Subject: Loading station with a robot arm, for small turning shops

Hello,

We build machine-shop equipment and sell it from a catalogue to small turning shops. Many of them have one person minding several lathes. For them we want a cabinet that carries a six-axis collaborative arm and two shuttle plates of blanks, so that one plate can be filled while the arm works from the other. We expect to sell 200 a year.

The arm carries 10 kg including its tool and reaches 1400 mm from its shoulder axis to its last axis. It serves a lathe that stands on the far side of it from the plates. It should put a part back within 0.2 mm. The tool face follows ISO 9409-1-50-4-M6. No cable may run along the outside of the arm, where it would snag on the lathe door.

The blanks are oily steel bar, 22 to 32 mm in diameter, standing up to 100 mm tall and weighing under 1 kg. Please include a gripper for them. Each plate holds at least 40 blanks and carries 500 N. Our customers use their own locating pins with 16 mm shanks. The plates should lie between 0.75 and 1.1 m above the floor. They change places within 4 s, and must not catch the operator's fingers.

The station goes through a 1.1 m wide doorway, is at most 2.2 m long without the arm, and weighs no more than 500 kg. Two people roll it to a lathe, and there it must stay put. It runs on 230 V single phase, taking about 600 W in ordinary work, and 6 bar shop air. Oil and coolant will drip on it, so the electrics must stay dry. Stops follow IEC 60204-1.

We are a general machine and welding shop. Our largest mill table is 1.3 by 0.5 m, and we can't make moulds or press tools for this number.

Regards,
Product manager

## Design

**Loads to design for**

The payload alone puts up to 98 N × (700 + 586 + 235) mm = 149 Nm on the shoulder, and the arm's own weight roughly doubles that. A full plate of 45 blanks weighs 441 N, inside the 500 N asked for. The hardest case for the cabinet is the shoulder at its peak torque with the arm stretched away from it.

**Two plates in a 1.1 m doorway**

Each plate is 580 × 790 mm with 5 × 9 holes, 16 H7, at 100 × 70 mm pitch. The open gripper then clears a neighbouring 32 mm blank. Side by side, two plates would be 1580 mm wide. Back to back on a turntable they would sweep a circle of √(1160² + 790²) = 1403 mm. Neither suits the doorway, so the plates pass one above the other.

Their tops lie at 834 and 978 mm. The space between them is 132 mm, enough for 100 mm blanks. The upper plate stands on 12 mm thick legs outside the lower one. Loaded, it sags about 0.6 mm between its legs.

**Where the arm stands**

An arm on its own floor column would have to be taught its places again after every move. On the deck there is no room: the plates sweep 580 + 660 = 1240 mm of a deck whose level part is 1390 mm long, which leaves 150 mm for a 190 mm base. So the arm stands on a welded steel bracket, 234 mm outside the end.

With the shoulder at its 459 Nm peak, and the weights of arm, load and bracket, about 600 Nm reaches the bracket's joint. The two upper M12 screws act 227 mm above its lower edge and take 1.3 kN each.

This place has a drawback. The shoulder's underside is at 782 mm, below the 810 mm deck, and would strike the hood at about 135° of J1. Software stops J1 at ±133°, and automatic work stays within ±110°. That 220° spans the half turn from plates to lathe. The hand lies 159 mm beside the base axis, though, so many places on one side of the plate can only be reached with the shoulder turned to that side, as a second posture.

**Torque, joint by joint**

A planetary gearbox with 5 arcminutes of play would let the hand move 1400 × 0.00145 = 2 mm. I use strain wave gears in three sizes, with crossed roller bearings inside.

- J1 and J2: 3.5 Nm motors × 121 × 0.75 efficiency give 318 Nm. The gear is rated at 281 Nm average and 459 Nm peak. I estimate that J2 needs about 280 Nm with the hand hanging and 290 Nm with everything stretched out. J1 lifts nothing. The bearings take 580 Nm of tilt.
- J3: 1.6 × 121 × 0.75 = 145 Nm, with the gear rated at 140. The estimated need is about 115 Nm with the hand hanging and 125 Nm with everything stretched out.
- J4 to J6: 0.5 × 101 × 0.75 = 38 Nm, with the gear rated at 31. With its centre 100 mm in front of the flange, the payload is at most √(114² + 206²) = 235 mm from J4, which makes 23 Nm. I estimate 4 Nm more for the wrist's own weight.

Spring-applied brakes hold 3.5 × 121 = 424 Nm at the shoulder.

**Wires through the middle of every joint**

Gear, motor, brake and encoders sit on one hollow axis. A tube that turns with the output flange shields the wires from the motor shaft; its bore is 17 mm in the large joints and 10 mm in the wrists. The wires are gripped at both ends and twist along the tube's length. Three 48 V lines (motors, brakes, logic) and one CAN pair run from drive board to drive board, so the bundle doesn't grow with the number of joints.

Each joint is a cartridge that is built on the bench and slid into its housing from the output end.

**Limbs**

The housings and the elbow bend are A356 sand castings, each with one core and milled mouths. Sand patterns suit 200 sets a year, and the shapes are too hollow to mill from solid sensibly. The limbs between them are turned aluminium tubes, 114 mm with 4 mm walls and 86 mm with 3.5 mm walls. At the shoulder's peak the upper tube sees under 20 MPa through its row of screw holes. Radial screws join the links, under elastic bands.

**A straight bed on a welded frame**

The frame is welded from steel tube, measures about 1430 × 870 mm and can't go on the mill. Two things on it must be true.

The arm's mount, made of two cross tubes and a 24 mm plate, is welded first. At 700 × 328 mm it fits the mill, is faced there, and then goes into the frame. The guide rails lie on loose milled bars that hang level from a setting jig while 3 mm of epoxy hardens under them.

Panels are cut and bent sheet with 3 mm of play a side, filled by packers.

**Moving the plates**

Each plate only needs two end positions, so a 25 mm rodless air cylinder does the work of a servo axis. At 3 bar it pushes 491 mm² × 0.3 MPa = 147 N. The 660 mm travel takes 2.6 s at 250 mm/s, plus starting and braking. The cylinder drives through a block between two pins, so it can't fight the guides. Shock absorbers set the ends.

The lower plate passes the upper legs with 5 mm to spare, which could crush a finger. Wider gaps would cost plate width. Instead the plates move only while two start buttons, 330 mm apart, are held. On release the valves are switched off and 320 N spring brakes grip.

**The gripper**

A bought 100 N electric gripper closes two serrated vees of 120°. With 0.3 friction they hold 2 × 100 / cos 30° × 0.3 = 69 N, seven times a 1 kg blank. The fingers put about 100 N × 84 mm = 8.4 Nm on each slide, and 11.8 Nm at the gripper's 140 N peak, so it is ordered with slides rated for 12 Nm. By the vees' lower ends alone it is 140 N × 97 mm = 13.6 Nm, so the peak must be capped at 120 N.

**Oil above, electrics below**

Lip strips close the four deck slots. What still gets through falls into a sloped pan that roofs the electrical bay and drains through the rear panel. Hoses and leads pass the pan through a raised rubber gland. Every joint has a lip seal at its seam.

**Power and stops**

One shoulder at rated torque and full speed delivers 281 Nm × 2.09 rad/s = 588 W, and draws more. So 600 W can only be an average. The controller slows the arm to stay within 1000 W, or 1500 W for 3 s. An emergency stop ramps the drives down, then cuts their power 0.5 s later (category 1). The logic stays live, so positions aren't lost.

**Bought parts**

Gears, motors, brakes, bearings, guides, cylinders, dampers, gripper, controller, safety relay and casters are bought. There are six casters of 200 kg each. If only three touch the floor, one carries half of the 431 kg, or 267 kg with full plates, so they must be rated above that.

**Assembly and service**

Weld the mount and frame, bed the rail seats, then fit casters, electrics, shuttle carriages, panels and hood. The plates go on after the hood, since their legs pass through the deck. Bolt on the bracket and build the arm from the base outward, one finished joint at a time. Thread the bus from joint to joint on the way, then close the caps and fit the gripper. Four screws open a cap and show the drive board. The console panel lifts out on its cable loops.

**Check against the email**

The model doesn't yet have the changes required before release: it still has J2's smaller gear and housing, the 200 kg casters, the 140 N grip and the 12 mm upper plate, and it lacks the safety scanners and the guard at the console.

- Reach 1400 mm: met, 700 + 586 + 114.
- Payload 10 kg: at the limit with the hand hanging, missed with the wrist stretched out too. There J2 needs about 290 Nm against its gear's average rating of 281. That stays below the gear's peak rating, but gear life and motor heat are to be tested. Before release J2 must get the next larger strain wave gear, with an average rating above 290 Nm; its wider housing comes nearer the hood, so J1's limits must be worked out again.
- Repeat within 0.2 mm: missed in height on the upper plate, which sags further as it fills and must be stiffened. The rest is to be tested.
- Plates and lathe on opposite sides: to be tested. The half turn fits, and the farthest hole is 857 mm from the base axis, but many places on one side need the second posture, and the path to each place must be tried within J1's new limits.
- Tool face: met, four M6 on a 50 mm circle.
- No cable along the arm: met. Only the gripper's short lead shows, at the hand.
- Blanks: met for size and weight, with 45 places. Grip on oily bar is to be tested.
- 500 N a plate: met, with 0.6 mm of sag.
- Plate heights: met, 834 and 978 mm.
- Change within 4 s: about 3 s, to be tested loaded.
- Fingers: not shown for the operator, whose hands are on the buttons: they reach the nearest plate, 210 mm away, in 0.13 s at ISO 13855's 1.6 m/s. The plates' stopping time must prove shorter, or the buttons must move. Missed for a bystander. Before release the station must get safety scanners that stop the plates when anyone steps up to a long side or to the arm's end of the cabinet, but let the arm work on while a plate is filled. To be worked out are their places, within the doorway's width and with a clear view past the anchors; how far out they must look, from walking speed and the loaded plates' stopping time; and an input that stops the plates alone, since the guard socket stops the arm too. At the console they can't tell a second person from the operator, who must keep others back. That isn't enough, so a guard there must be worked out.
- Width: met, 978 mm over the floor anchors. Length: met, 1990 mm.
- Mass: about 431 kg estimated, to be weighed.
- Locating pins: met, with 16 H7 holes.
- Rolling by two people: to be tested; the 42 mm wheels need a smooth floor.
- Staying put: to be tested, with the four anchors bolted down. The floor bolts must suit the customer's floor and aren't included.
- 230 V: met, about 7 A at peak on a 10 A breaker. 600 W average: to be tested.
- 6 bar air: met, regulated to 3 bar.
- Dry electrics: to be tested with coolant.
- IEC 60204-1 stops: designed in, to be tested.
- Mill table: met for the mount and the 1230 mm rail bars; the 580 mm wide plates need two clampings.
- No moulds or press tools: met, with sand patterns and bent sheet.

design.py (build123d, millimetres) builds the pieces and their assembly, and ends with product, the parts list, where each made piece names the folder of its shop programs. Its other words: bodies: what moves as one, the first standing still; joins: how the copies of a body hold; joints: a tree, each at 0 in the pose drawn; stops: copies that meet at the end of a range; couples: gears, screws, belts and cables; order: each copy with the way it comes from, and how far; show: about six seconds of the product at work; bends: pressed aside as the other moves; carries: the load of its use; yearly: how many are made in a year; spec: the ratings, loads, sizes and flows of such a product; drives: what moves each axis; tools: tool points with their payload; harnesses: wires and cables with their ends, holds and runs, cut to length. Part 1 of 5:

FILE: design.py
"""Six-axis collaborative arm (10 kg, 1400 mm) on a loading station with two shuttle plates."""
import math
from dataclasses import dataclass
from functools import cache

from build123d import *


# ---------------------------------------------------------------- arm: axes and pose
BASE_X, SEAT_Z = -234, 675
SHOULDER_HEIGHT, UPPER_ARM, FOREARM, WRIST_SIDE, WRIST_DROP, FLANGE_REACH = 180, 700, 586, 159, 114, 106
UPPER_SIDE, FORE_SIDE = 170, 48
LEAN, DROOP, TILT, ROLL = 30.5, 13, 9, 3
SEAM = 0.5  # running gap between two links
FIT = 0.04  # play of a pilot, off the spigot
LOCATE = 0.02  # play of the pilots that centre motor, gear and encoder rings, off the spigot
PRESS = 0.03  # interference of a press fit
SLIP = 0.1  # play of a turned piece in a housing's bore
BOND = 0.1  # room for retaining compound or epoxy, on the diameter
SQUEEZE = 0.5  # by which a red ring is thicker than its gap: 20 %
KEY_W, KEY_L, KEYSEAT_DEPTH = 2, 6, 1.2  # DIN 6885 A
LEAD = 0.5  # lead-in chamfer
EDGE_BREAK = 0.3  # on cut edges that a hand meets
PIN_D, PIN_SEAT, PIN_SHANK, PIN_HEAD, PIN_LAND, PIN_RELIEF = 3, 2.98, 6, 4, 0.8, 30  # diamond pin that clocks each output flange on its gear
BAND_T, RING_T, CAP_WALL, BOARD_T, SINK = 1, 2, 2, 1.6, 0.3
BEARING_W, SPRING_H, SPRING_FREE, TRACK_H, TRACK_GAP, UPPER_PILLAR = 7, 1, 1.8, 4.6, 1.4, 10
WAVE_Z, SHAFT_Z, HAT_T, HAT_WALL, PILOT_H, BEARING_LIP = 4, 7.2, 3, 0.8, 1.5, 1.5
SNAP_T, SNAP_GROOVE, SNAP_DEPTH, GEAR_SEAL_W, TUBE_SEAL_W = 1.2, 1.3, 0.8, 4, 3
GRIP_LIP, GRIP_BORES = 1.5, {"32": 7.8, "25": 4.8, "17": 4.8}  # slit grommets that grip the bus wires
JOINT_SEAL_Z, JOINT_SEAL_W, SEAL_WALL, O_RING_CORD, O_RING_STRETCH, O_RING_SEAT = 1.5, 6, 3, 1, 0.5, 1.4
BRIDGES_AT, HEAT_POST_D, HEAT_HEAD, GAP_PAD_T, GAP_PAD_ROOM = (82, 38, 153), 9, (16, 8.4), 1, 0.8  # under the half bridges of a large drive board
PILLAR_AT, MOTOR_LEADS_AT, BRAKE_LEADS_AT = 60, 120, 240  # angles from the branch
TIE_MOUNT = (12, 8, 3.5)


@dataclass(frozen=True)
class Core:
    """What lies round the hollow axis"""
    name: str
    tube: float
    tube_bore: float
    shaft: float
    shaft_bore: float
    bearing: str
    bearing_d: float
    track_d: float
    brake_d: float
    brake_r: float
    brake_screw: float
    board_d: float
    board_flat: float
    pillar_r: float
    plug_hole: float


LARGE = Core("large", 22, 17, 30, 24, "6806", 42, 56, 66, 28.5, 3, 84, 37, 38, 16)
SMALL = Core("small", 14, 10, 20, 15, "6804", 32, 34.5, 46, 19.5, 2.5, 64, 27, 28, 10)


@dataclass(frozen=True)
class Size:
    """One of the three joint sizes. Heights count from the housing's output rim toward the cap."""
    name: str
    core: Core
    d: float
    cap_h: float
    cap_edge: float
    cap_screw: float
    cap_r: float
    band: float
    wall: float
    socket: float
    screw: float
    screws: int
    gear_d: float
    gear_h: float
    gear_r: float
    hub_d: float
    hub_r: float
    hub_screws: int
    dowel_at: float
    pilot: float
    hat_d: float
    cam_h: float
    tie_r: float
    plate_t: float
    ledge_h: float
    case_d: float
    stator_d: float
    stator_h: float
    rotor_d: float
    brake_h: float
    long_screw: float
    short_screw: float
    hub_screw: float

    @property
    def ledge_z(self): return self.gear_h + 2 * self.plate_t
    @property
    def web_z(self): return self.gear_h + self.plate_t - PILOT_H - 0.5
    @property
    def front_bearing_z(self): return self.web_z - BEARING_LIP - BEARING_W
    @property
    def gear_seal_z(self): return self.front_bearing_z - 2 - GEAR_SEAL_W
    @property
    def stator_z(self): return self.web_z + 0.5
    @property
    def rear_bearing_z(self): return self.stator_z + self.stator_h + 0.5
    @property
    def brake_z(self): return self.rear_bearing_z + BEARING_W + SPRING_H + 2
    @property
    def track_z(self): return self.brake_z + self.brake_h + 1
    @property
    def reader_z(self): return self.track_z + TRACK_H + TRACK_GAP
    @property
    def output_track_z(self): return self.reader_z + BOARD_T + TRACK_GAP
    @property
    def drive_z(self): return self.reader_z + BOARD_T + UPPER_PILLAR
    @property
    def flange_z(self): return -SEAM - self.band
    @property
    def tube_z(self): return self.flange_z + 3
    @property
    def lead_r(self): return self.stator_d / 2 - 4
    @property
    def tube_bore(self): return self.d - 2 * self.wall + 1
    @property
    def seal_d(self): return self.d - 2 * SEAL_WALL


SHOULDER = Size("32", LARGE, d=146, cap_h=16, cap_edge=2, cap_screw=3, cap_r=67, band=13, wall=5, socket=134, screw=5, screws=12,
                gear_d=138, gear_h=43, gear_r=63, hub_d=108, hub_r=50, hub_screws=12, dowel_at=189, pilot=88, hat_d=114, cam_h=13, tie_r=41, plate_t=6, ledge_h=17, case_d=110,
                stator_d=104, stator_h=46, rotor_d=62, brake_h=23, long_screw=45, short_screw=35, hub_screw=16)
ELBOW = Size("25", LARGE, d=114, cap_h=20, cap_edge=5, cap_screw=3, cap_r=51, band=11, wall=4.5, socket=104, screw=4, screws=8,
             gear_d=107, gear_h=35, gear_r=48.5, hub_d=82, hub_r=37.5, hub_screws=16, dowel_at=180, pilot=66, hat_d=88, cam_h=10, tie_r=28, plate_t=5, ledge_h=14, case_d=85,
             stator_d=80, stator_h=32, rotor_d=48, brake_h=15, long_screw=35, short_screw=25, hub_screw=14)
WRIST = Size("17", SMALL, d=86, cap_h=20, cap_edge=5, cap_screw=2.5, cap_r=38, band=9, wall=4, socket=78, screw=3, screws=8,
             gear_d=79, gear_h=27.5, gear_r=36, hub_d=60, hub_r=27, hub_screws=8, dowel_at=193, pilot=46, hat_d=60, cam_h=7, tie_r=19, plate_t=4, ledge_h=11, case_d=64,
             stator_d=60, stator_h=24, rotor_d=35, brake_h=13, long_screw=30, short_screw=20, hub_screw=12)
GEAR_FACE, END_TURNS, CAP_SCREWS = 1, 4, 4
BRANCH_STEP = 0.3  # by which a branch is slimmer than its housing, on the radius


@dataclass(frozen=True)
class Tee:
    """A joint housing: from its output rim to the branch, on to the cap, and out to the branch's face."""
    size: Size
    front: float
    rear: float
    branch: float
    end: str
    blend: float


TEE_1 = Tee(SHOULDER, 94.5, 81, 87.5, "socket", blend=6)
TEE_2 = Tee(SHOULDER, UPPER_SIDE - TEE_1.branch - SEAM, 84, 96, "face", blend=8)
TEE_3 = Tee(ELBOW, 65, 61, 62, "spigot", blend=3.5)
TEE_5 = Tee(WRIST, 60.5, 50, WRIST_DROP - 60.5 - SEAM, "socket", blend=4)
TEE_4 = Tee(WRIST, WRIST_SIDE - FORE_SIDE - TEE_5.branch - SEAM, 78, 48, "spigot", blend=4)

BASE_D, BASE_RIM, BASE_FLOOR, BASE_BOLT_R, BASE_POCKET_Z, BASE_POCKET_R = 190, 15, 8, 85, 20, 9
BASE_H = SHOULDER_HEIGHT - TEE_1.front - SEAM
BASE_SOCKET_AT, BASE_SOCKET_D = (25, -25), 20
SPIGOT_L, ROOT_SPIGOT_L = 22, 45  # the second at the forearm's root
TUBE_FLANGE_T, TUBE_FLANGE_D, TUBE_BOLT_R, TUBE_PILOT = 10, 141, 64, 112
COLLAR_H, COLLAR_RIM = 34, 18
BEND_REACH = 88
BEND_DEPTH = UPPER_SIDE - FORE_SIDE - TEE_3.front - SEAM
# Sections of the elbow bend: its inner point and its outer point (along the forearm, depth from the elbow).
BEND_ROWS = [((57, 11), (-57, 11)), ((57.5, 13), (-53, 39)), ((59, 14.5), (-38, 66)), ((62.5, 15), (-12, 86)),
             ((68.5, 14.5), (20, 96)), ((77, 14), (54, 99.5)), ((BEND_REACH, 14), (BEND_REACH, 100))]
UPPER_TUBE_L = UPPER_ARM - TEE_2.branch - TUBE_FLANGE_T - TEE_3.branch
FORE_TUBE_L = FOREARM - BEND_REACH - TEE_4.branch

# Tool flange: ISO 9409-1-50-4-M6
FLANGE_L = FLANGE_REACH - TEE_5.front - SEAM
REGISTER_D, REGISTER_H, RECESS_D, RECESS_H, TOOL_BOLT_R = 63, 6, 31.5, 6, 25
FLANGE_FLOOR, FLANGE_ROOM, IO_BOARD_D, IO_PILLAR_R, IO_PILLAR, TOOL_BOARD_TURN = 14, 72, 62, 27, 5, 65
IO_PEGS, IO_PEG_D = [(-17.3, y) for y in (-3.3, -0.8)], 1.7  # of the tool board's Nano-Fit header
LAMP_Z, LAMP_D, LAMPS_AT = 22, 14, (7, 97)
PLUG_AT, PLUG_Z, PLUG_D = 150, 11, 5  # screw plug on the rim
TOOL_SOCKET_Z, TOOL_SOCKET_PITCH, SPOT_D, SPOT_H = 27, 0.5, 13, 0.6

# ---------------------------------------------------------------- tool: z along the last axis, x up, y across
SPOOL_L, SPOOL_NECK, SPOOL_END, SPOOL_T, SPOOL_BOLT_R, SPOOL_BOLTS = 70, 30, 55, 9, 20.5, 8
SPOOL_BORE, SPOOL_PILOT, SPOOL_BOSS, SPOOL_WEB_Z, SPOOL_PIN_R = 18, 24, 6, 33, 12
ADAPTER_W, ADAPTER_T, ADAPTER_TOP, ADAPTER_LOW, SHELF_L = 80, 8, 40, -38, 66
SHELF_SCREWS, EDGE_HOLES = (-35, -24, -7.5, 7.5, 24, 35), (12, -8)
GRIPPER_Z, GRIPPER_W, GRIPPER_H, GRIPPER_Y, GRIPPER_TAIL = 102, 44, 45, (-32, 52), (-88, 24)
TAIL_BLOCK, GUIDE_GROOVES, COVER_SCREW_IN = (9, 24), 33, 6
GRIPPER_BOLTS = [(y, z) for y in (-20, 28) for z in (112, 134)]
GRIPPER_LEAD = (-52, 112)
JAW_Y, JAW_PITCH, JAW_STROKE, JAW_T, JAW_SCREWS, SLIDE_OFFSET = 17, 25, 16, 22, (-56, -67), 5
SLEEVE_D, SLEEVE_BORE, SLEEVE_L, SLEEVE_SEAT = 7, 5.3, 3, 1.6  # the gripper's centring sleeves, in 7 H7 seats
FINGER_ROOT = (-88, 87)
FINGER_D, FINGER_L, STEM_D, STEM_L, TOE_H, TOE_L, TOE_T = 24, 31, 12, 13, 27, 69, 24
STEM_SEAT, FINGER_PIN = 8, (-8, 0)
FINGER_SCREW_Z, FINGER_FLAT, HEEL_HOLES = 13, (12, 1), 8
VEE_DEPTH, VEE_ANGLE, VEE_FLOOR, TOOTH_PITCH = 5.5, 120, (8, 4.5), 2  # serrated vee that centres blanks of 20 to 36 mm and keeps them upright
TOOTH_H = TOOTH_PITCH / 2 * math.sqrt(1 - math.tan(math.radians(90 - VEE_ANGLE / 2)) ** 2)  # as a 90 degree cutter leaves it on the flanks

# ---------------------------------------------------------------- station
LENGTH, WIDTH, SHEET, CORNER = 1430, 870, 2, 12
PLINTH_Z, PANEL_Z, HOOD_Z, DECK_Z, DECK_T, GAP = 80, 130, 652, 810, 3, 2
MID_X, SIDE = LENGTH / 2, WIDTH / 2
INNER = SIDE - SHEET
FRAME_PLAY = 3  # between the welded frame and the sheets that wrap round it; at its two ends the hood stands out by this
FRAME_SIDE, TRAY_X = INNER - FRAME_PLAY, LENGTH + FRAME_PLAY
PACKER = (10, 22)  # fills that play under each screw in the sides
POST, POST_WALL, TUBE, SILL_W, SILL_H, FRAME_WALL, TUBE_R, FOOT_BAR_W, FOOT_BAR_T = 80, 3, 50, 60, 40, 5, 7.5, 100, 8
SILL_Z = PLINTH_Z + FOOT_BAR_T
HEAD_Z = DECK_Z - DECK_T - TUBE
HEAD_X, HEAD_L, DECK_SCREWS = (SHEET + TUBE / 2, 1363), 830, (-235, 0, 235)
BRACE_Z, BACKING_T, FACING = 374, 24, 1  # the last is milled off a plate after welding
BACKING_WINDOW, BACKING_WINDOW_Z = (190, 75), 485
PANEL_LEG, PLINTH_LEG = 149, 162
PANEL_SCREW_Y, PANEL_SCREW_Z, REAR_SCREW_Z = 373, (180, 392, 604), (180, 392, 540)
PLINTH_SCREW_Z, PLINTH_END_SCREWS, PLINTH_SIDE_SCREWS, PLINTH_LEG_SCREW = 105, (-315, 0, 315), (-518, -172, 172, 518), 128
SLOPE_X, NOSE_X, SLOPE, TRAY_Z, COVE, TAIL_X, TAIL_Z = 1387, 1646, 30, 619, 45, 1407, 566
NOSE_Z = DECK_Z - (NOSE_X - SLOPE_X) * math.tan(math.radians(SLOPE))
DOOR_W, DOOR_H, DOOR_DEPTH, DOOR_T = MID_X - PANEL_LEG - 1.5 * GAP, 517, 25, 1.5
PIVOT_IN, PIVOT_DEEP, BUSH_D, BUSH_T, BUSH_H = 16, 15, 9, 2.9, 7
VENT_AT, VENT, VENT_CUT, VENT_PROUD, LOUVRES = (-250, 533), 148, 124, 10, 11
BLANK_TOP, BLANK_W, BLANKS = 361, 36, [(28, 114), (-50, 114), (-128, 114), (-224, 88), (-302, 88)]  # for 24B and 16B heavy-duty sockets
PORT_AT, PORT_PLATE, PORT_SCREWS, PORT_PITCH, PORT_D = (207, 298), (200, 82), (188, 70), 49, 16
HOSE_BORE, AIR_BAR = 4, 3
INLET_AT, INLET_D = (-262, 180), 24
SEAT_L, SEAT_W, BRACKET_T, CHEEK_L, CHEEK_R, BRACKET_Z, BRACKET_W = 344, 212, 15, 326, 110, 404, 316
BRACKET_BOLTS = [(y, z) for y in (-132, 132) for z in (433, 631)]
BRACKET_X, FACED_T, BRACKET_PINS = -5, BRACKET_T - FACING, [(-132, 532), (132, 532)]  # the bare joint face stands clear of panel and hood
CABLE_HOLE, CABLE_HOLE_D, ROBOT_CABLE_D = (-25, 560), 40, 10.5
CASTER_X, CASTER_Y, CASTER_PLATE, CASTER_PLATE_T, CASTER_BOLTS = (MID_X - 663, MID_X, MID_X + 663), 370, 55, 12, 42
ANCHOR_X, ANCHOR_W, ANCHOR_H, ANCHOR_OUT, ANCHOR_T, ANCHOR_SLOTS = 48, 50, 230, 54, 5, (153, 203)
PLATE_L, PLATE_W, PLATE_T, UPPER_PLATE_Z, LOWER_PLATE_Z, UPPER_X, TRAVEL = 580, 790, 12, 966, 822, 376, 660
GRID, GRID_PITCH, GRID_D = (5, 9), (100, 70), 16.01  # 16 H7 holes for locating pins; the open toes, lying along the plate, clear 36 mm neighbours by 11
LEG_X, LEG_W, UPPER_Y, UPPER_LEG_T, LOWER_Y, LOWER_LEG_T, PAD_L, PAD_T, LEG_SCREWS = 247, 60, 406, 12, 141, 15, 74, 15, 36
PAD_SCREW_Y = 360
FRAME_Z, SEAT_BAR, SEAT_H, SEAT_BED = HOOD_Z + TUBE, (30, 6), 4, 3  # flat bar under each guide rail, what milling leaves of it, and the resin under it
RAIL_Z, RAIL_L, RAIL_W, RAIL_SCREWS, RAIL_PITCH, BLOCK_H, BLOCK_X, BLOCK_BOLTS, BLOCK_THREAD = FRAME_Z + SEAT_BED + SEAT_H, 1230, 20, 21, 60, 30, 150, (36, 32), 6  # size 20 guides
CYLINDER_X, CARRIAGE_L, CARRIAGE_T = UPPER_X + TRAVEL / 2, 2 * LEG_X + LEG_W, 12
LEG_Z = RAIL_Z + BLOCK_H + CARRIAGE_T
CYLINDER_BORE, CYLINDER_Y, CYLINDER_L, CYLINDER_FEET, SLIDER_H, SLIDER_BOLTS = 25, 300, 900, (435, 16), 62, 60
DOG, DOG_PIN, DOG_PLAY = (80, 40, 20), (8, 28), 0.1
STOP_BLOCK, STOP_Z, STOP_SCREWS, STOP_SEAT, DAMPER_L = (30, 64, 53), 42, 48, 16, 94
FLOOR_L, FLOOR_W, FLOOR_NOTCH, FLOOR_Z = 1260, 810, (110, 8), SILL_Z + SILL_H  # it passes between the posts, and lies on all four sills
END_SILL_W, FOOT_BAR_WINDOW = 100, (64, 620)
FLOOR_SCREWS = [(x, y) for x in (-440, 440) for y in (-392, 392)]
GEAR_PLATE_X, GEAR_PLATE, GEAR_PLATE_FOOT, GEAR_PLATE_SCREWS = 960, (540, 400), 60, (-220, 0, 220)
DIN_Z, DIN_L, DIN_SCREWS, VALVE_AT, EARTH_AT = 260, 480, (-228, 228), (150, 90), (-230, 90)
CONTROLLER_AT, CONTROLLER = (430, -60), (340, 260, 170)
CONTROLLER_BOLTS = [(x, y) for x in (-140, 140) for y in (-142, 142)]
SCREEN_AT, SCREEN_CUT, BUTTONS_AT, BUTTON_HOLE = (150, 110), (138, 192), [(150, -60), (150, 270), (150, -150), (150, -250)], 22.3
DESK_PANEL, DESK_WINDOW = (230, 690), (186, 650)
DESK_SCREWS = [(SCREEN_AT[0] + u, y) for u in (-105, 105) for y in (-320, 0, 320)]
SIDE_BUTTONS_AT, MAIN_SWITCH_AT, AIR_OUTLET_AT = [(114, 530), (114, 450)], (-262, 520), (170, 440)
CATCH_SCREWS, CATCH_Y, PANEL_STUD = (-40, 40), 399, (290, 200)
LOCK, LOCK_Y, STRIKE = (110, 30, 26), 392, (50, 30)
DRIP_PAN, PAN_T, PAN_FALL, PAN_WEIR = (1256, 786, 22), 1.2, 0.6, (40, 6)  # from side rail to side rail, and the roof of the electrical bay
DRIP_EDGE = (1.5, 13)
DRAIN_AT, DRAIN_D, DRAIN_BORE, DRAIN_L = (1325, -45), 12, 8, 30
DRAIN_OUTLET_AT = (DRAIN_AT[1], 400)
GLAND_AT, GLAND_CUT, GLAND_H, SENSOR_LEAD_D, HOSE_D = (1035, -225), (124, 20), 12, 2.8, 6  # where hoses and sensor leads pass the pan
GLAND_LEADS, GLAND_HOSES = range(-54, -29, 8), range(-18, 53, 14)
SLOT_SEAL_W, SLOT_SEAL_T = 44, 1.5
RIB_L, RIB_H, RIB_Y, SLOT_PLAY = 1270, 45, (-273, 0, 273), 3
FINGER_GAP = 25  # left at the ends of the deck's slots (ISO 13854)
SLOT_L, SLOTS = CARRIAGE_L + TRAVEL + 2 * FINGER_GAP, [(side * y, t) for y, t in ((UPPER_Y, UPPER_LEG_T), (LOWER_Y, LOWER_LEG_T)) for side in (-1, 1)]

PITCH = {2.5: 0.45, 3: 0.5, 4: 0.7, 5: 0.8, 6: 1, 8: 1.25, 10: 1.5, 12: 1.75, 14: 2, 16: 2}
CLEAR = {2.5: 2.9, 3: 3.4, 4: 4.5, 5: 5.5, 6: 6.6, 8: 9, 10: 11, 12: 13.5}
CAP_HEAD = {2.5: 4.5, 3: 5.5, 4: 7, 5: 8.5, 6: 10, 8: 13, 10: 16, 12: 18}
COUNTERBORE = {2.5: 5.2, 3: 6.5, 4: 7.8, 5: 9.5, 6: 11, 8: 15, 12: 20}
CLINCH = {4: (5.4, 7.9), 5: (6.4, 8.7)}  # shank and body
RIVET_NUT = {8: (11, 17), 10: (13, 21)}  # hole and length
KEY = {2.5: 2, 3: 2.5, 4: 3, 5: 4, 6: 5, 8: 6, 10: 8, 12: 10}
BUTTON_HEAD = {3: (5.7, 2), 4: (7.6, 2.5), 5: (9.5, 3), 6: (10.5, 4), 8: (14, 5), 10: (17.5, 6)}

X, Y, Z = Vector(1, 0, 0), Vector(0, 1, 0), Vector(0, 0, 1)
ON = (Align.CENTER, Align.CENTER, Align.MIN)
UNDER = (Align.CENTER, Align.CENTER, Align.MAX)
CUT = Mode.SUBTRACT


# ---------------------------------------------------------------- features
def sin(angle):
    return math.sin(math.radians(angle))


def cos(angle):
    return math.cos(math.radians(angle))


def polar(r, angle, z=0):
    return Vector(r * cos(angle), r * sin(angle), z)


def facing(at, out, x=None):
    """A place whose z points out of the work."""
    return Plane(at, x_dir=x, z_dir=out).location


def bolt_circle(r, count, z, out=Z, first=None):
    first = 180 / count if first is None else first
    return [facing(polar(r, first + k * 360 / count, z), out) for k in range(count)]


def radial_ring(r, count, z):
    return [facing(polar(r, a, z), polar(1, a), Z) for a in ((k + 0.5) * 360 / count for k in range(count))]


def outline(points, plane=Plane.XY):
    """A sketch through corners (u, v); a third number chamfers that corner."""
    corners = []
    for before, here, after in zip([points[-1], *points], points, [*points[1:], points[0]]):
        p = Vector(*here[:2])
        corners += [p + (Vector(*q[:2]) - p).normalized() * here[2] for q in (before, after)] if len(here) > 2 else [p]
    with BuildSketch(plane) as sketch:
        with BuildLine():
            Polyline(*corners, close=True)
        make_face()
    return sketch.sketch


def half_section(*points):
    """The sketch of a turned piece, from corners (diameter, z) or (diameter, z, chamfer)."""
    return outline([(p[0] / 2, *p[1:]) for p in points], Plane.XZ)


def ring_section(outside, bore, z0, z1):
    return half_section((bore, z0), (outside, z0), (outside, z1), (bore, z1))


def drilled(places, d, depth):
    with Locations(*places):
        Cylinder(d / 2, depth, align=UNDER, mode=CUT)


def slotted(places, d, depth):
    """Clearance holes, drawn out along x for the frame's tolerance."""
    with BuildSketch(*[Plane(at) for at in places]) as slots:
        SlotCenterToCenter(FRAME_PLAY, CLEAR[d])
    extrude(slots.sketch, -depth, mode=CUT)


def tapped(places, d, depth):
    """Blind threads, with the tap drill three pitches deeper."""
    drilled(places, d, depth)
    drilled(places, d - PITCH[d], depth + 3 * PITCH[d])


def counterbored(places, d, depth, head):
    drilled(places, CLEAR[d], depth)
    drilled(places, COUNTERBORE[d], head)


def countersunk(places, d, depth, sink=0):
    """Seats for ISO 10642 heads that lie by sink under the surface."""
    mouth, throat = 2.24 * d + 4 * sink, CLEAR[d] / 2 - 1.12 * d - sink
    with BuildPart(mode=Mode.PRIVATE) as seat:
        revolve(half_section((0, sink), (mouth, sink), (CLEAR[d], throat), (CLEAR[d], -depth), (0, -depth)))
    add([at * seat.part for at in places], mode=CUT)


def block(x, y, z, mode=Mode.ADD):
    """A box between two values on each axis."""
    with Locations((sum(x) / 2, sum(y) / 2, sum(z) / 2)):
        Box(abs(x[1] - x[0]), abs(y[1] - y[0]), abs(z[1] - z[0]), mode=mode)


def about(width):
    return -width / 2, width / 2


# ---------------------------------------------------------------- standard parts
def key_socket(across, top, depth):
    with BuildSketch(Plane.XY.offset(top)) as hexagon:
        RegularPolygon(across / 2, 6, major_radius=False)
    extrude(hexagon.sketch, -depth, mode=CUT)


@cache
def make_cap_screw(d, length):
    with BuildPart() as screw:
        revolve(half_section((0, -length), (d, -length, 0.12 * d), (d, 0), (CAP_HEAD[d], 0), (CAP_HEAD[d], d, 0.1 * d), (0, d)))
        key_socket(KEY[d], d, 0.55 * d)
    return screw.part


@cache
def make_sunk_screw(d, length):
    with BuildPart() as screw:
        revolve(half_section((0, -length), (d, -length, 0.1 * d), (d, -0.62 * d), (2.24 * d, 0), (0, 0)))
        key_socket(BUTTON_HEAD[d][1], 0, 0.44 * d)
    return screw.part


@cache
def make_button_screw(d, length):
    head, key = BUTTON_HEAD[d]
    with BuildPart() as screw:
        revolve(half_section((0, -length), (d, -length, 0.1 * d), (d, 0), (head, 0), (head, 0.1 * d), (0.8 * head, 0.35 * d), (0.45 * head, 0.55 * d), (0, 0.55 * d)))
        key_socket(key, 0.55 * d, 0.33 * d)
    return screw.part


@cache
def make_set_screw(d, length):
    with BuildPart() as screw:
        revolve(half_section((0, -length), (d, -length, 0.12 * d), (d, 0), (0, 0)))
        key_socket(d / 2, 0, 0.78 * d)
    return screw.part


@cache
def make_clinch_nut(d):
    shank, body = CLINCH[d]
    with BuildPart() as nut:
        revolve(half_section((d, -0.9), (shank, -0.9), (shank, 0), (body, 0), (body, 2), (d, 2)))
    return nut.part


@cache
def make_rivet_nut(d, wall):
    hole, length = RIVET_NUT[d]
    with BuildPart() as nut:  # as set; its thin flush head and its knurl are left off
        revolve(half_section((d + 1, 0), (hole, 0), (hole, -wall), (hole + 4, -wall), (hole + 4, -wall - 2), (hole, -wall - 2),
                             (hole, -length, LEAD), (d, -length), (d, -wall - 1), (d + 1, -wall - 1)))
    return nut.part


@cache
def make_earth_stud():
    with BuildPart() as stud:
        revolve(half_section((0, 0), (11, 0), (11, 2), (5, 2), (5, 11, LEAD), (0, 11)))
    return stud.part


@cache
def make_earth_nut():
    with BuildPart() as nut:
        with BuildSketch():
            RegularPolygon(4, 6, major_radius=False)
        extrude(amount=5)
        Cylinder(5.9, 1, align=ON)
        Cylinder(2.5, 5, align=ON, mode=CUT)
    return nut.part


@cache
def make_shaft_key():
    with BuildPart() as key:
        with BuildSketch():
            SlotOverall(KEY_L, KEY_W)
        extrude(amount=KEY_W)
    return key.part


@cache
def make_grommet():
    with BuildPart() as grommet:
        length = BACKING_T + FACED_T
        revolve(half_section((30, 2, 1), (CABLE_HOLE_D + 8, 2), (CABLE_HOLE_D + 8, 0), (CABLE_HOLE_D + 1.2, 0), (CABLE_HOLE_D + 1.2, -length, 1.5), (30, -length, 1)))
    return grommet.part


@cache
def make_dowel(d, length):
    with BuildPart() as dowel:
        revolve(half_section((0, 0), (d, 0, 0.1 * d), (d, length, 0.1 * d), (0, length)))
    return dowel.part


@cache
def make_diamond_pin():
    """Its shank, ground to m6, lies under z = 0. Its head bears on two lands, along y; along x it lets the hole lie 0.07 off either way."""
    head = PIN_D - FIT
    tip = math.sqrt(head ** 2 - PIN_LAND ** 2) / 2 + PIN_LAND / 2 * cos(PIN_RELIEF) / sin(PIN_RELIEF)
    waist = tip * sin(PIN_RELIEF) / cos(PIN_RELIEF)
    with BuildPart() as pin:
        revolve(half_section((0, 0), (head, 0), (head, PIN_HEAD, LEAD), (0, PIN_HEAD)))
        extrude(outline([(waist, 0), (0, tip), (-waist, 0), (0, -tip)]), PIN_HEAD, dir=Z, mode=Mode.INTERSECT)
        revolve(half_section((0, -PIN_SHANK), (PIN_D, -PIN_SHANK, 0.1 * PIN_D), (PIN_D, 0), (0, 0)))
    return pin.part


@cache
def make_washer(d, outside, t):
    with BuildPart() as washer:
        revolve(ring_section(outside, d + 0.3, 0, t))
    return washer.part


@cache
def make_pillar(length):
    with BuildPart() as pillar:
        with BuildSketch():
            RegularPolygon(2.5, 6, major_radius=False)
        extrude(amount=length)
        Cylinder(1.5, 5, align=UNDER)
        drilled([Pos(0, 0, length)], 3, min(6, length - 0.5))
    return pillar.part


@cache
def make_tie_mount():
    """A screw-down saddle for one cable tie."""
    length, width, height = TIE_MOUNT
    with BuildPart() as mount:
        block(about(width), (-length / 2, length / 2 + 7), (0, 1))
        block(about(width), about(length - 4), (0, height))
        block(about(4), about(length), (1, height - 1), CUT)
        drilled([Pos(0, 9, 1)], CLEAR[3], 1)
    return mount.part


@cache
def make_tie_pad():
    length, width, height = TIE_MOUNT
    with BuildPart() as pad:
        Box(19, 19, 1, align=ON)
        Box(width, length - 4, height, align=ON)
        block(about(4), about(length), (1, height - 1), CUT)
    return pad.part


# ---------------------------------------------------------------- joint cartridges
def gear_head_z(s):
    """Where the heads of the screws bear that go through gear, plate and case into the housing."""
    return s.ledge_z + 1.8 * s.screw - s.long_screw


def case_head_z(s):
    """Where the heads of the two screws bear that keep the cartridge together."""
    return s.ledge_z - 0.5 - s.short_screw


def hub_head_z(s):
    return GEAR_FACE + 1.5 * s.screw - s.hub_screw


def hub_screws(s, z):
    """They stand half their pitch beside the radial screws of the output flange."""
    return bolt_circle(s.hub_r, s.hub_screws, z, -Z, 180 / s.screws + 180 / s.hub_screws)


def hub_dowel(s, z, out):
    """Its x points away from the joint's axis."""
    return facing(polar(s.hub_r, s.dowel_at, z), out, polar(1, s.dowel_at))


def tie_mount_place(s):
    return facing((s.tie_r, 0, s.flange_z), -Z, X)


def race_z(s):
    return (gear_head_z(s) + s.gear_h - HAT_T) / 2


def raceway(s, play):
    """The row of crossed rollers between the gear's output ring and its case, from the output side inward."""
    d, roller = s.hub_d + play, 0.8 * s.screw
    return [(d, race_z(s) - roller), (d + 2 * roller, race_z(s)), (d, race_z(s) + roller)]


def spline_d(s):
    return 2.54 * int(s.name)


def gear_holes(s, z):
    return bolt_circle(s.gear_r, s.screws, z) + bolt_circle(s.gear_r, 2, z)


def key_places(s):
    """On the floors of the keyseats for wave generator and brake hub."""
    floor = (s.core.shaft - 1) / 2 - KEYSEAT_DEPTH
    return [facing((floor, 0, z + KEY_L / 2), X, Z) for z in (SHAFT_Z + 1, s.brake_z + 4)]


def keyway(c, z0, z1):
    block((0, (c.shaft - 1) / 2 + 1), about(KEY_W + 0.02), (z0, z1), CUT)


@cache
def make_gear_case(s):
    """Outer ring of the crossed roller bearing."""
    race, front, back = raceway(s, 0.06), gear_head_z(s), s.gear_h - HAT_T
    with BuildPart() as case:
        revolve(half_section((race[0][0], front), *race, (race[0][0], back), (s.gear_d - FIT, back), (s.gear_d - FIT, front)))
        drilled(gear_holes(s, back), CLEAR[s.screw], back)
        drilled(bolt_circle(s.gear_r, 2, case_head_z(s)), CAP_HEAD[s.screw] + 0.5, case_head_z(s))
    return case.part


@cache
def make_circular_spline(s):
    """The output: the toothed ring, on the inner ring of the crossed roller bearing. The joint's seal runs on its ground rim, and the chamfer of its bore seats an O-ring."""
    bore, back = spline_d(s) + 0.2, s.gear_h - HAT_T - 0.5
    with BuildPart() as ring:
        revolve(half_section((s.pilot, GEAR_FACE, O_RING_SEAT), (s.hub_d, GEAR_FACE, LEAD), *raceway(s, 0), (s.hub_d, back), (bore, back), (bore, WAVE_Z), (s.pilot, WAVE_Z)))
        drilled(hub_screws(s, GEAR_FACE), s.screw, 2 * s.screw)
        drilled([hub_dowel(s, GEAR_FACE, -Z)], PIN_D, PIN_HEAD + 1)  # H7
    return ring.part


@cache
def make_flexspline(s):
    """A hat: its brim is clamped to the case, and the recess in the brim centres the motor."""
    d, brim = spline_d(s), s.gear_h - HAT_T
    with BuildPart() as hat:
        revolve(half_section((d - 2 * HAT_WALL, WAVE_Z), (d, WAVE_Z), (d, brim), (s.gear_d - SLIP, brim), (s.gear_d - SLIP, s.gear_h, LEAD), (s.hat_d, s.gear_h),
                             (s.hat_d, brim + HAT_WALL), (d - 2 * HAT_WALL, brim + HAT_WALL)))
        drilled(gear_holes(s, s.gear_h), CLEAR[s.screw], HAT_T)
    return hat.part


@cache
def make_wave_generator(s):
    """Its hub runs in the gear seal, and holds the front bearing against the shaft's shoulder."""
    bore, hub, cam, back = s.core.shaft - 1, s.core.shaft + 5, spline_d(s) - 2 * HAT_WALL - 0.2, WAVE_Z + s.cam_h
    with BuildPart() as plug:  # drawn round
        revolve(half_section((bore, WAVE_Z), (cam, WAVE_Z), (cam, back), (hub, back), (hub, s.front_bearing_z, 0.6), (bore, s.front_bearing_z, 0.3)))
        keyway(s.core, SHAFT_Z + 0.5, s.front_bearing_z)
    return plug.part


@cache
def make_lip_seal(shaft, bore, width):
    with BuildPart() as seal:
        revolve(half_section((bore + 0.3, 0), (bore + 0.3, width), (shaft + 2, width), (shaft - 0.6, 1.2), (shaft - 0.6, 0.6), (shaft + 2, 0)))
    return seal.part


@cache
def make_joint_seal(s):
    """Its closed back looks at the seam, and its lip runs on the gear's output ring."""
    bore, shaft, w = s.seal_d + 0.3, s.hub_d, JOINT_SEAL_W
    with BuildPart() as seal:
        revolve(half_section((bore, 0), (bore, w, LEAD), (bore - 4, w), (bore - 4, 2), (shaft + 5, 2), (shaft + 4, w - 1), (shaft + 1, w - 1),
                             (shaft - 0.6, w - 2), (shaft - 0.6, w - 2.6), (shaft + 2, 0)))
    return seal.part


@cache
def make_o_ring(pilot):
    with BuildPart() as ring:
        Torus((pilot - O_RING_STRETCH + O_RING_CORD) / 2, O_RING_CORD / 2)
    return ring.part


@cache
def make_snap_ring(c):
    with BuildPart() as ring:
        revolve(ring_section(c.bearing_d + 2 * SNAP_DEPTH, c.bearing_d - 3, 0, SNAP_T))
        block((0, c.bearing_d), about(7), (0, SNAP_T), CUT)
    return ring.part


@cache
def make_output_flange(s):
    c = s.core
    with BuildPart() as flange:
        revolve(half_section((c.tube_bore, s.flange_z, 2), (s.socket - SLIP, s.flange_z, LEAD), (s.socket - SLIP, GEAR_FACE, LEAD), (s.pilot - LOCATE, GEAR_FACE),
                             (s.pilot - LOCATE, WAVE_Z - 0.5, LEAD), (c.tube - PRESS, WAVE_Z - 0.5, LEAD), (c.tube - PRESS, s.tube_z), (c.tube_bore, s.tube_z)))
        counterbored(hub_screws(s, s.flange_z), s.screw, GEAR_FACE - s.flange_z, hub_head_z(s) - s.flange_z)
        drilled([hub_dowel(s, GEAR_FACE, Z)], PIN_SEAT, PIN_SHANK)  # the pin is pressed to its floor
        tapped([tie_mount_place(s) * Pos(0, 9)], 3, 6)
        tapped(radial_ring(s.socket / 2, s.screws, -SEAM - s.band / 2), s.screw, 2.8 * s.screw)
    return flange.part


@cache
def make_output_tube(s):
    """The step at its far end seats the output encoder ring. It stands free on the flange, 1 mm clear of the encoder board, so that nothing drags
    on the sensors; the ring's weight bends it by 0.002 mm, and its run-out, the same in each turn, is calibrated out against the motor's encoder."""
    c, step = s.core, s.output_track_z - s.tube_z
    seat, length = c.tube - 1 - LOCATE, step + TRACK_H
    with BuildPart() as tube:
        revolve(half_section((c.tube_bore, 0), (c.tube, 0, LEAD), (c.tube, step, 0.1), (seat, step), (seat, length, 0.2), (c.tube_bore, length, 0.3)))
    return tube.part


@cache
def make_bus_grommet(s):
    """Slit on one side: it goes round the wires once their plugs are through the board."""
    bore, seat, rim, top = GRIP_BORES[s.name], s.core.plug_hole + 0.4, s.core.plug_hole + 2, BOARD_T + GRIP_LIP
    with BuildPart() as grommet:
        revolve(half_section((bore, -GRIP_LIP, 0.8), (rim, -GRIP_LIP, 0.5), (rim, 0), (seat, 0), (seat, BOARD_T), (rim, BOARD_T), (rim, top, 0.5), (bore, top, 0.8)))
        block((0, rim), about(0.2), (-GRIP_LIP, top), CUT)
    return grommet.part


@cache
def make_bearing_plate(s):
    """Its pilot centres in the gear. Its boss, inside the hat, holds the seal and the fixed bearing between a snap ring and a lip."""
    c, face, pilot, boss = s.core, s.gear_h + s.plate_t, s.hat_d - LOCATE, s.core.bearing_d + 6
    nose, lip = s.gear_seal_z - LEAD, s.front_bearing_z + BEARING_W
    with BuildPart() as plate:
        revolve(half_section((c.bearing_d, nose, LEAD), (boss, nose, LEAD), (boss, s.gear_h - PILOT_H), (pilot, s.gear_h - PILOT_H, 0.3), (pilot, s.gear_h),
                             (s.gear_d - SLIP, s.gear_h, LEAD), (s.gear_d - SLIP, face, LEAD), (s.case_d, face, 0.2), (s.case_d, s.web_z),
                             (c.bearing_d - 3, s.web_z), (c.bearing_d - 3, lip), (c.bearing_d, lip)))
        revolve(ring_section(c.bearing_d + 2 * SNAP_DEPTH, c.bearing_d - 1, s.front_bearing_z - SNAP_GROOVE, s.front_bearing_z), mode=CUT)
        drilled(gear_holes(s, face), CLEAR[s.screw], s.plate_t)
    return plate.part


@cache
def make_motor_case(s):
    c, face, seat = s.core, s.gear_h + s.plate_t, s.stator_z + s.stator_h - END_TURNS
    lip = s.rear_bearing_z + BEARING_W + SPRING_H
    with BuildPart() as case:
        revolve(half_section((s.stator_d, face - PILOT_H, LEAD), (s.case_d - LOCATE, face - PILOT_H, 0.3), (s.case_d - LOCATE, face),
                             (s.gear_d - SLIP, face, LEAD), (s.gear_d - SLIP, s.ledge_z, LEAD), (s.case_d, s.ledge_z), (s.case_d, s.brake_z, LEAD),
                             (c.bearing_d - 3, s.brake_z), (c.bearing_d - 3, lip), (c.bearing_d, lip), (c.bearing_d, s.rear_bearing_z, LEAD),
                             (s.stator_d - 2, s.rear_bearing_z), (s.stator_d - 2, seat), (s.stator_d, seat)))
        drilled(bolt_circle(s.gear_r, s.screws, s.ledge_z), CLEAR[s.screw], s.plate_t)
        drilled(bolt_circle(s.gear_r, 2, s.ledge_z), s.screw, s.plate_t)
        tapped(bolt_circle(c.pillar_r, 3, s.brake_z, first=PILLAR_AT) + heat_posts(s, s.brake_z), 3, 6)
        tapped(bolt_circle(c.brake_r, 3, s.brake_z, first=30), c.brake_screw, 6)
        drilled([Pos(polar(s.lead_r, MOTOR_LEADS_AT, s.brake_z))], 5.5, s.brake_z - s.rear_bearing_z)
    return case.part


@cache
def make_stator(s):
    d, bore, h = s.stator_d - BOND, s.rotor_d + 1, s.stator_h
    with BuildPart() as stator:
        revolve(ring_section(d, bore, END_TURNS, h - END_TURNS))
        revolve(half_section((bore + 3, 0, 1.5), (s.stator_d - 3, 0, 1.5), (s.stator_d - 3, h, 1), (bore + 3, h, 1.5)))
    return stator.part


@cache
def make_rotor(s):
    with BuildPart() as rotor:
        revolve(ring_section(s.rotor_d, s.core.shaft + 3, END_TURNS, s.stator_h - END_TURNS))
        with PolarLocations(s.rotor_d / 2, 16):  # gaps between the magnets
            Box(4, 1, s.stator_h, align=ON, mode=CUT)
    return rotor.part


@cache
def make_motor_shaft(s):
    c = s.core
    end, seat, rotor = c.shaft - 1 - LOCATE, c.shaft + 0.01, c.shaft + 3 - BOND
    first, collar, last = s.front_bearing_z + BEARING_W, s.stator_z + END_TURNS, s.track_z + TRACK_H
    with BuildPart() as shaft:
        revolve(half_section((c.shaft_bore, SHAFT_Z), (end, SHAFT_Z, 0.3), (end, s.front_bearing_z + 0.3), (seat, s.front_bearing_z + 0.3, 0.2), (seat, first), (rotor, first), (rotor, collar - 2),
                             (c.shaft + 5, collar - 2), (c.shaft + 5, collar), (rotor, collar), (rotor, s.rear_bearing_z, 0.3), (seat, s.rear_bearing_z), (seat, s.brake_z + 2, 0.2),
                             (end, s.brake_z + 2), (end, s.track_z, 0.2), (c.shaft - 2 - LOCATE, s.track_z), (c.shaft - 2 - LOCATE, last, 0.3), (c.shaft_bore, last)))
        for at in key_places(s):
            with BuildSketch(Plane(at)):
                SlotOverall(KEY_L + 1, KEY_W)
            extrude(amount=KEY_W, mode=CUT)
    return shaft.part


def ball_row(c, play):
    d = c.shaft + 3.8 + play
    return [(d, BEARING_W / 2 - 1.7), (d + 5, BEARING_W / 2 - 1), (d + 5, BEARING_W / 2 + 1), (d, BEARING_W / 2 + 1.7)]


@cache
def make_bearing_inner(c):
    with BuildPart() as ring:
        revolve(half_section((c.shaft, 0, 0.3), (c.shaft + 3.8, 0), *ball_row(c, 0), (c.shaft + 3.8, BEARING_W), (c.shaft, BEARING_W, 0.3)))
    return ring.part


@cache
def make_bearing_outer(c):
    bore = c.shaft + 3.86
    with BuildPart() as ring:
        revolve(half_section((bore, 0.3), (c.bearing_d - 3.8, 0.3), (c.bearing_d - 3.8, 0), (c.bearing_d, 0, 0.3), (c.bearing_d, BEARING_W, 0.3),
                             (c.bearing_d - 3.8, BEARING_W), (c.bearing_d - 3.8, BEARING_W - 0.3), (bore, BEARING_W - 0.3), *reversed(ball_row(c, 0.06))))
    return ring.part


@cache
def make_wave_spring(c):
    with BuildPart() as spring:  # drawn flat at its fitted height
        revolve(ring_section(c.bearing_d - 0.6, c.bearing_d - 4.5, 0, SPRING_H))
    return spring.part


def brake_screw_length(s):
    return {23: 20, 15: 14, 13: 12}[s.brake_h]


def brake_head_z(s):
    return brake_screw_length(s) - 5


@cache
def make_brake(s):
    """Coil body, armature and pressure plate."""
    c, h = s.core, s.brake_h
    room = 2 * c.brake_r - COUNTERBORE[c.brake_screw] - 1
    with BuildPart() as brake:
        revolve(half_section((c.shaft + 5, 0), (c.brake_d, 0, LEAD), (c.brake_d, h, LEAD), (c.shaft + 5, h), (c.shaft + 5, h - 2), (room, h - 2), (room, h - 4.3), (c.shaft + 5, h - 4.3)))
        counterbored(bolt_circle(c.brake_r, 3, h, first=30), c.brake_screw, h, h - brake_head_z(s))
    return brake.part


@cache
def make_brake_hub(s):
    c = s.core
    with BuildPart() as hub:
        revolve(half_section((c.shaft - 1, 2, 0.3), (c.shaft + 4.4, 2), (c.shaft + 4.4, s.brake_h - 1), (c.shaft - 1, s.brake_h - 1)))
        with PolarLocations(c.shaft / 2 + 2.2, 8, 22.5):
            Box(2, 4, s.brake_h, align=ON, mode=CUT)
        keyway(c, 0, s.brake_h)
    return hub.part


@cache
def make_brake_disc(s):
    """It floats on the hub's splines, and comes off with the brake."""
    c = s.core
    with BuildPart() as disc:
        with BuildSketch(Plane.XY.offset(s.brake_h - 4.15)):
            Circle(c.brake_r - COUNTERBORE[c.brake_screw] / 2 - 1)
            Circle(c.shaft / 2 + 2.22, mode=CUT)
            with PolarLocations(c.shaft / 2 + 2.3, 8, 22.5):
                Rectangle(2, 4 - FIT)
        extrude(amount=2)
    return disc.part


@cache
def make_motor_track(c):
    with BuildPart() as ring:
        revolve(half_section((c.shaft - 2, 0, 0.2), (c.track_d, 0), (c.track_d, TRACK_H), (c.shaft - 2, TRACK_H)))
        drilled([track_screw(c)], 3, c.track_d / 2)
    return ring.part


def track_screw(c):
    return facing((c.track_d / 2, 0, TRACK_H / 2), X)


@cache
def make_output_track(c):
    with BuildPart() as ring:
        revolve(ring_section(c.track_d, c.tube - 1, 0, TRACK_H))
        drilled([track_screw(c)], 3, c.track_d / 2)
    return ring.part


def joint_board(c, hole, notches=()):
    """A disc round the joint's axis, with three flats for the leads to pass, and notches at those angles for the heat posts."""
    with BuildPart() as board:
        with BuildSketch():
            Circle(c.board_d / 2)
            with PolarLocations(c.board_flat + 10, 3):
                Rectangle(20, c.board_d, mode=CUT)
            Circle(hole / 2, mode=CUT)
            with PolarLocations(c.pillar_r, 3, PILLAR_AT):
                Circle(1.6, mode=CUT)
            for angle in notches:
                with Locations(polar(c.pillar_r + 5, angle)):
                    SlotCenterToCenter(10, HEAT_POST_D + 1.5, rotation=angle, mode=CUT)
        extrude(amount=BOARD_T)
    return board.part


@cache
def make_encoder_board(c):
    return joint_board(c, c.tube + 2, BRIDGES_AT if c is LARGE else ())


@cache
def make_drive_board(c):
    return joint_board(c, c.plug_hole)


def heat_posts(s, z):
    """The wrists' boards lose under 1 W, and need none."""
    return [Pos(polar(s.core.pillar_r, angle, z)) for angle in BRIDGES_AT if s.core is LARGE]


def heat_post_h(s):
    return s.drive_z - s.brake_z - GAP_PAD_ROOM


def heat_screw_length(s):
    return {"32": 40, "25": 30}[s.name]


def heat_head_z(s):
    return heat_screw_length(s) - 4.5


@cache
def make_heat_post(s):
    """It leads the heat of one half bridge from the drive board into the motor case, and so into the housing."""
    (head, head_h), height = HEAT_HEAD, heat_post_h(s)
    with BuildPart() as post:
        revolve(half_section((CLEAR[3], 0), (HEAT_POST_D, 0, 0.3), (HEAT_POST_D, height - head_h), (head, height - head_h, 0.3), (head, height, 0.3), (CLEAR[3], height)))
        drilled([Pos(0, 0, height)], COUNTERBORE[3], height - heat_head_z(s))
    return post.part


@cache
def make_gap_pad():
    with BuildPart() as pad:
        revolve(ring_section(HEAT_HEAD[0], COUNTERBORE[3], 0, GAP_PAD_T))
    return pad.part


# ---------------------------------------------------------------- the arm's shells
def rim_bore(s):
    return 2 * s.cap_r - 2 * s.cap_screw - 1


def tube_socket(s):
    return s.tube_bore + 0.4


def branch_place(t):
    """On the branch's face, z outward and x toward the cap."""
    return facing((t.branch, 0, t.front), X, Z)


def branch_bore(t):
    s = t.size
    return {"socket": s.socket - 5, "face": TUBE_PILOT - 4, "spigot": tube_socket(s) - 4 * s.screw}[t.end]


def seam_screws(s, z):
    """On the floor of the recess that the band covers."""
    return radial_ring(s.d / 2 - BAND_T, s.screws, z)


def tee_skin(t):
    r = t.size.d / 2
    with BuildPart() as skin:
        Cylinder(r, t.front + t.rear, align=ON, rotation=(0, 0, 180))
        with Locations(branch_place(t)):
            Cylinder(r - BRANCH_STEP, t.branch, align=UNDER)
        fillet(skin.edges().filter_by(GeomType.BSPLINE), t.blend)
    return skin.part

def tee_room(t, stock=0, past=0):
    """The hollow of a housing; stock is left on its bored faces, and it runs on by past at its three mouths."""
    s, top = t.size, t.front + t.rear
    room, ledge = s.d - 2 * s.wall, s.ledge_z + s.ledge_h
    front, neck, rim = s.gear_d - 2 * stock, s.case_d + 1 - 2 * stock, rim_bore(s) - 2 * stock
    mouth = t.branch + (SPIGOT_L if t.end == "spigot" else 0)
    floor = t.branch - {"socket": s.band - stock, "face": 16, "spigot": 4}[t.end]
    with BuildPart() as hollow:
        with Locations(facing((0, 0, t.front), X, Z)):
            Cylinder(branch_bore(t) / 2, mouth + past, align=ON)
            if t.end != "socket":
                Cylinder(room / 2 - 1, floor, align=ON)
        block((-1, floor), about(s.d), (0, ledge + 1), CUT)
        revolve(half_section((0, -past), (front, -past), (front, s.ledge_z - stock), (neck, s.ledge_z - stock), (neck, ledge), (room, ledge, 3),
                             (room, top - 14), (rim_bore(s), top - 9), (rim, top - 7), (rim, top + past), (0, top + past)))
    return hollow.part


def socket_cut(s):
    """Bore and band recess for an output flange, below z = 0."""
    with BuildPart() as cut:
        revolve(half_section((0, 0), (s.socket + 2 * LEAD, 0), (s.socket, -LEAD), (s.socket, -s.band), (0, -s.band)))
        revolve(ring_section(s.d + s.band, s.d - 2 * BAND_T, -s.band, 0))
    return cut.part


def spigot(s, length=SPIGOT_L, band_z=0):
    """The end that goes into a tube, above z = 0."""
    d = tube_socket(s) - SLIP
    with BuildPart() as stub:
        revolve(half_section((tube_socket(s) - 4 * s.screw, 0), (d, 0), (d, length, LEAD), (tube_socket(s) - 4 * s.screw, length)))
        drilled(radial_ring(d / 2, s.screws, band_z + s.band / 2), s.screw, 3 * s.screw)
    return stub.part


@cache
def make_housing(t):
    s, face, seat = t.size, branch_place(t), JOINT_SEAL_Z + JOINT_SEAL_W
    with BuildPart() as housing:
        add(tee_skin(t))
        add(tee_room(t), mode=CUT)
        revolve(half_section((0, 0), (s.seal_d + 2 * LEAD, 0), (s.seal_d, LEAD), (s.seal_d, seat), (0, seat)), mode=CUT)
        if t.end == "socket":
            add(face * socket_cut(s), mode=CUT)
            countersunk([face * at for at in seam_screws(s, -s.band / 2)], s.screw, 2 * s.screw, SINK)
        elif t.end == "spigot":
            add(face * spigot(s))
        else:
            drilled([face], TUBE_PILOT, 5)
            tapped([face * at for at in bolt_circle(TUBE_BOLT_R, s.screws, 0)], s.screw, 11)
        tapped(bolt_circle(s.gear_r, s.screws, s.ledge_z, -Z), s.screw, 2 * s.screw + 0.5)
        tapped(bolt_circle(s.cap_r, CAP_SCREWS, t.front + t.rear), s.cap_screw, 6)
    return housing.part


def cap_screw_length(s):
    return 20 if s.cap_h > 16 else 16


def cap_land(s):
    return 2 * s.cap_r + CLEAR[s.cap_screw] + 1.4


def cap_head_z(s):
    return cap_screw_length(s) - RING_T - 5


@cache
def make_cap(s):
    """Its lip centres in the housing; its land bears on the rim, and so sets the squeeze of the red ring round it."""
    lip, room = rim_bore(s) - 0.2, rim_bore(s) - 3
    with BuildPart() as cap:
        revolve(half_section((room, -RING_T - 1.5), (lip, -RING_T - 1.5, LEAD), (lip, -RING_T), (cap_land(s), -RING_T), (cap_land(s), 0), (s.d, 0), (s.d, s.cap_h, s.cap_edge), (0, s.cap_h),
                             (0, s.cap_h - CAP_WALL), (room, s.cap_h - CAP_WALL)))
        counterbored(bolt_circle(s.cap_r, CAP_SCREWS, s.cap_h), s.cap_screw, s.cap_h + RING_T, s.cap_h - cap_head_z(s))
    return cap.part


@cache
def make_cap_ring(s):
    with BuildPart() as ring:
        revolve(ring_section(s.d, cap_land(s) + 0.3, -SQUEEZE / 2, RING_T + SQUEEZE / 2))
    return ring.part


@cache
def make_seam_band(s):
    with BuildPart() as band:
        revolve(ring_section(s.d, s.d - 2 * BAND_T, 0, s.band))
    return band.part


def base_pocket():
    """A vee with a round root, open to the outside."""
    with BuildSketch() as pocket:
        add(outline([(BASE_BOLT_R - 13, 0), (BASE_BOLT_R + 17, -31), (BASE_BOLT_R + 17, 31)]))
        fillet(pocket.vertices().sort_by(Axis.X)[0], BASE_POCKET_R)
    return pocket.sketch


@cache
def make_base():
    s, room = SHOULDER, SHOULDER.socket - 5
    with BuildPart() as base:
        revolve(half_section((0, 0), (BASE_D, 0, 1), (BASE_D, BASE_RIM), (s.d, BASE_H - s.band), (s.d, BASE_H), (room, BASE_H), (room, BASE_FLOOR), (0, BASE_FLOOR)))
        add(Pos(0, 0, BASE_H) * socket_cut(s), mode=CUT)
        for k in range(4):
            extrude(Pos(0, 0, BASE_POCKET_Z) * Rot(0, 0, 45 + 90 * k) * base_pocket(), BASE_H, dir=Z, mode=CUT)
        drilled(bolt_circle(BASE_BOLT_R, 4, BASE_POCKET_Z), CLEAR[8], BASE_POCKET_Z)
        drilled(bolt_circle(BASE_BOLT_R, 2, 0, -Z), 8.02, 11)
        drilled([Pos(*BASE_SOCKET_AT, BASE_FLOOR)], BASE_SOCKET_D, BASE_FLOOR)
        countersunk(seam_screws(s, BASE_H - s.band / 2), s.screw, 2 * s.screw, SINK)
    return base.part


@cache
def make_base_socket():
    with BuildPart() as socket:
        with BuildSketch():
            RegularPolygon(13, 6, major_radius=False)
        extrude(amount=-4)
        Cylinder(BASE_SOCKET_D / 2, BASE_FLOOR + 2, align=ON)
        Cylinder(BASE_SOCKET_D / 2 - 1, BASE_FLOOR + 12, align=ON)
        Cylinder(11.5, 16, align=UNDER)
    return socket.part


@cache
def make_tube_flange():
    bore = tube_socket(ELBOW) - 4 * ELBOW.screw
    with BuildPart() as flange:
        revolve(half_section((bore, -4, LEAD), (TUBE_PILOT - SLIP, -4, LEAD), (TUBE_PILOT - SLIP, 0), (TUBE_FLANGE_D, 0, LEAD), (TUBE_FLANGE_D, TUBE_FLANGE_T, LEAD), (bore, TUBE_FLANGE_T)))
        add(Pos(0, 0, TUBE_FLANGE_T) * spigot(ELBOW))
        drilled([Rot(0, 0, 180 / ELBOW.screws) * at for at in radial_ring(ELBOW.d / 2, ELBOW.screws, TUBE_FLANGE_T + SPIGOT_L - 6)], ELBOW.screw, 14)
        drilled(bolt_circle(TUBE_BOLT_R, SHOULDER.screws, TUBE_FLANGE_T), CLEAR[SHOULDER.screw], TUBE_FLANGE_T)
    return flange.part


def root_screws():
    """Two staggered rows at the upper tube's root, under the collar."""
    r = ELBOW.d / 2
    return radial_ring(r, ELBOW.screws, ELBOW.band / 2) + [Rot(0, 0, 180 / ELBOW.screws) * at for at in radial_ring(r, ELBOW.screws, SPIGOT_L - 6)]


def tube_section(s, length, root_spigot=SPIGOT_L, root_recess=0):
    bore, socket, recess, deep = s.tube_bore, tube_socket(s), s.d - 2 * BAND_T, SPIGOT_L + 1
    root = [(recess, 0), (recess, root_recess), (s.d, root_recess)] if root_recess else [(s.d, 0, LEAD)]
    return half_section((socket, 0, LEAD), *root, (s.d, length - s.band), (recess, length - s.band), (recess, length), (socket, length, LEAD),
                        (socket, length - deep), (bore, length - deep), (bore, root_spigot + 1), (socket, root_spigot + 1))


@cache
def make_upper_tube():
    s = ELBOW
    with BuildPart() as tube:
        revolve(tube_section(s, UPPER_TUBE_L))
        countersunk(root_screws() + seam_screws(s, UPPER_TUBE_L - s.band / 2), s.screw, 2 * s.screw, SINK)
    return tube.part


@cache
def make_forearm_tube():
    """Its root butts on the elbow bend's milled shoulder; the red ring lies round it, beside the band, and carries nothing."""
    s = WRIST
    with BuildPart() as tube:
        revolve(tube_section(s, FORE_TUBE_L, ROOT_SPIGOT_L, RING_T + s.band))
        countersunk(seam_screws(s, RING_T + s.band / 2) + seam_screws(s, FORE_TUBE_L - s.band / 2), s.screw, 2 * s.screw, SINK)
    return tube.part


@cache
def make_collar():
    d, bore, seat = SHOULDER.d, ELBOW.d + 0.5, TUBE_FLANGE_D + BOND
    with BuildPart() as collar:
        revolve(half_section((seat, 0, LEAD), (d, 0), (d, COLLAR_RIM), (d - 16, COLLAR_H), (bore, COLLAR_H), (bore, COLLAR_H - 2.5), (seat - 14, COLLAR_H - 2.5), (seat, COLLAR_RIM)))
    return collar.part


@cache
def make_forearm_ring():
    with BuildPart() as ring:
        revolve(ring_section(WRIST.d, WRIST.d - 2 * BAND_T, 0, RING_T))
    return ring.part


def bend_end():
    return facing((BEND_REACH, 0, -BEND_DEPTH), X, Z)


def bend_body(walls=(0, 0)):
    """The sweep of the elbow bend; with walls (at the elbow, at the tube), the room inside it."""
    sections = []
    for k, (inner, outer) in enumerate(BEND_ROWS):
        a, b = Vector(inner[0], 0, -inner[1]), Vector(outer[0], 0, -outer[1])
        r = (a - b).length / 2 - walls[0] - (walls[1] - walls[0]) * k / (len(BEND_ROWS) - 1)
        middle, across = (a + b) / 2, (a - b).normalized() * r
        rim = [middle + across * cos(45 * n) + Y * r * sin(45 * n) for n in range(9)]
        sections.append(Wire([Edge.make_three_point_arc(*rim[n:n + 3]) for n in (0, 2, 4, 6)]))
    return Solid.make_loft(sections)


BEND_BORES = (ELBOW.socket - 4, tube_socket(WRIST) - 4 * WRIST.screw)
BEND_WALLS = ((ELBOW.d - BEND_BORES[0]) / 2, (WRIST.d - BEND_BORES[1]) / 2)
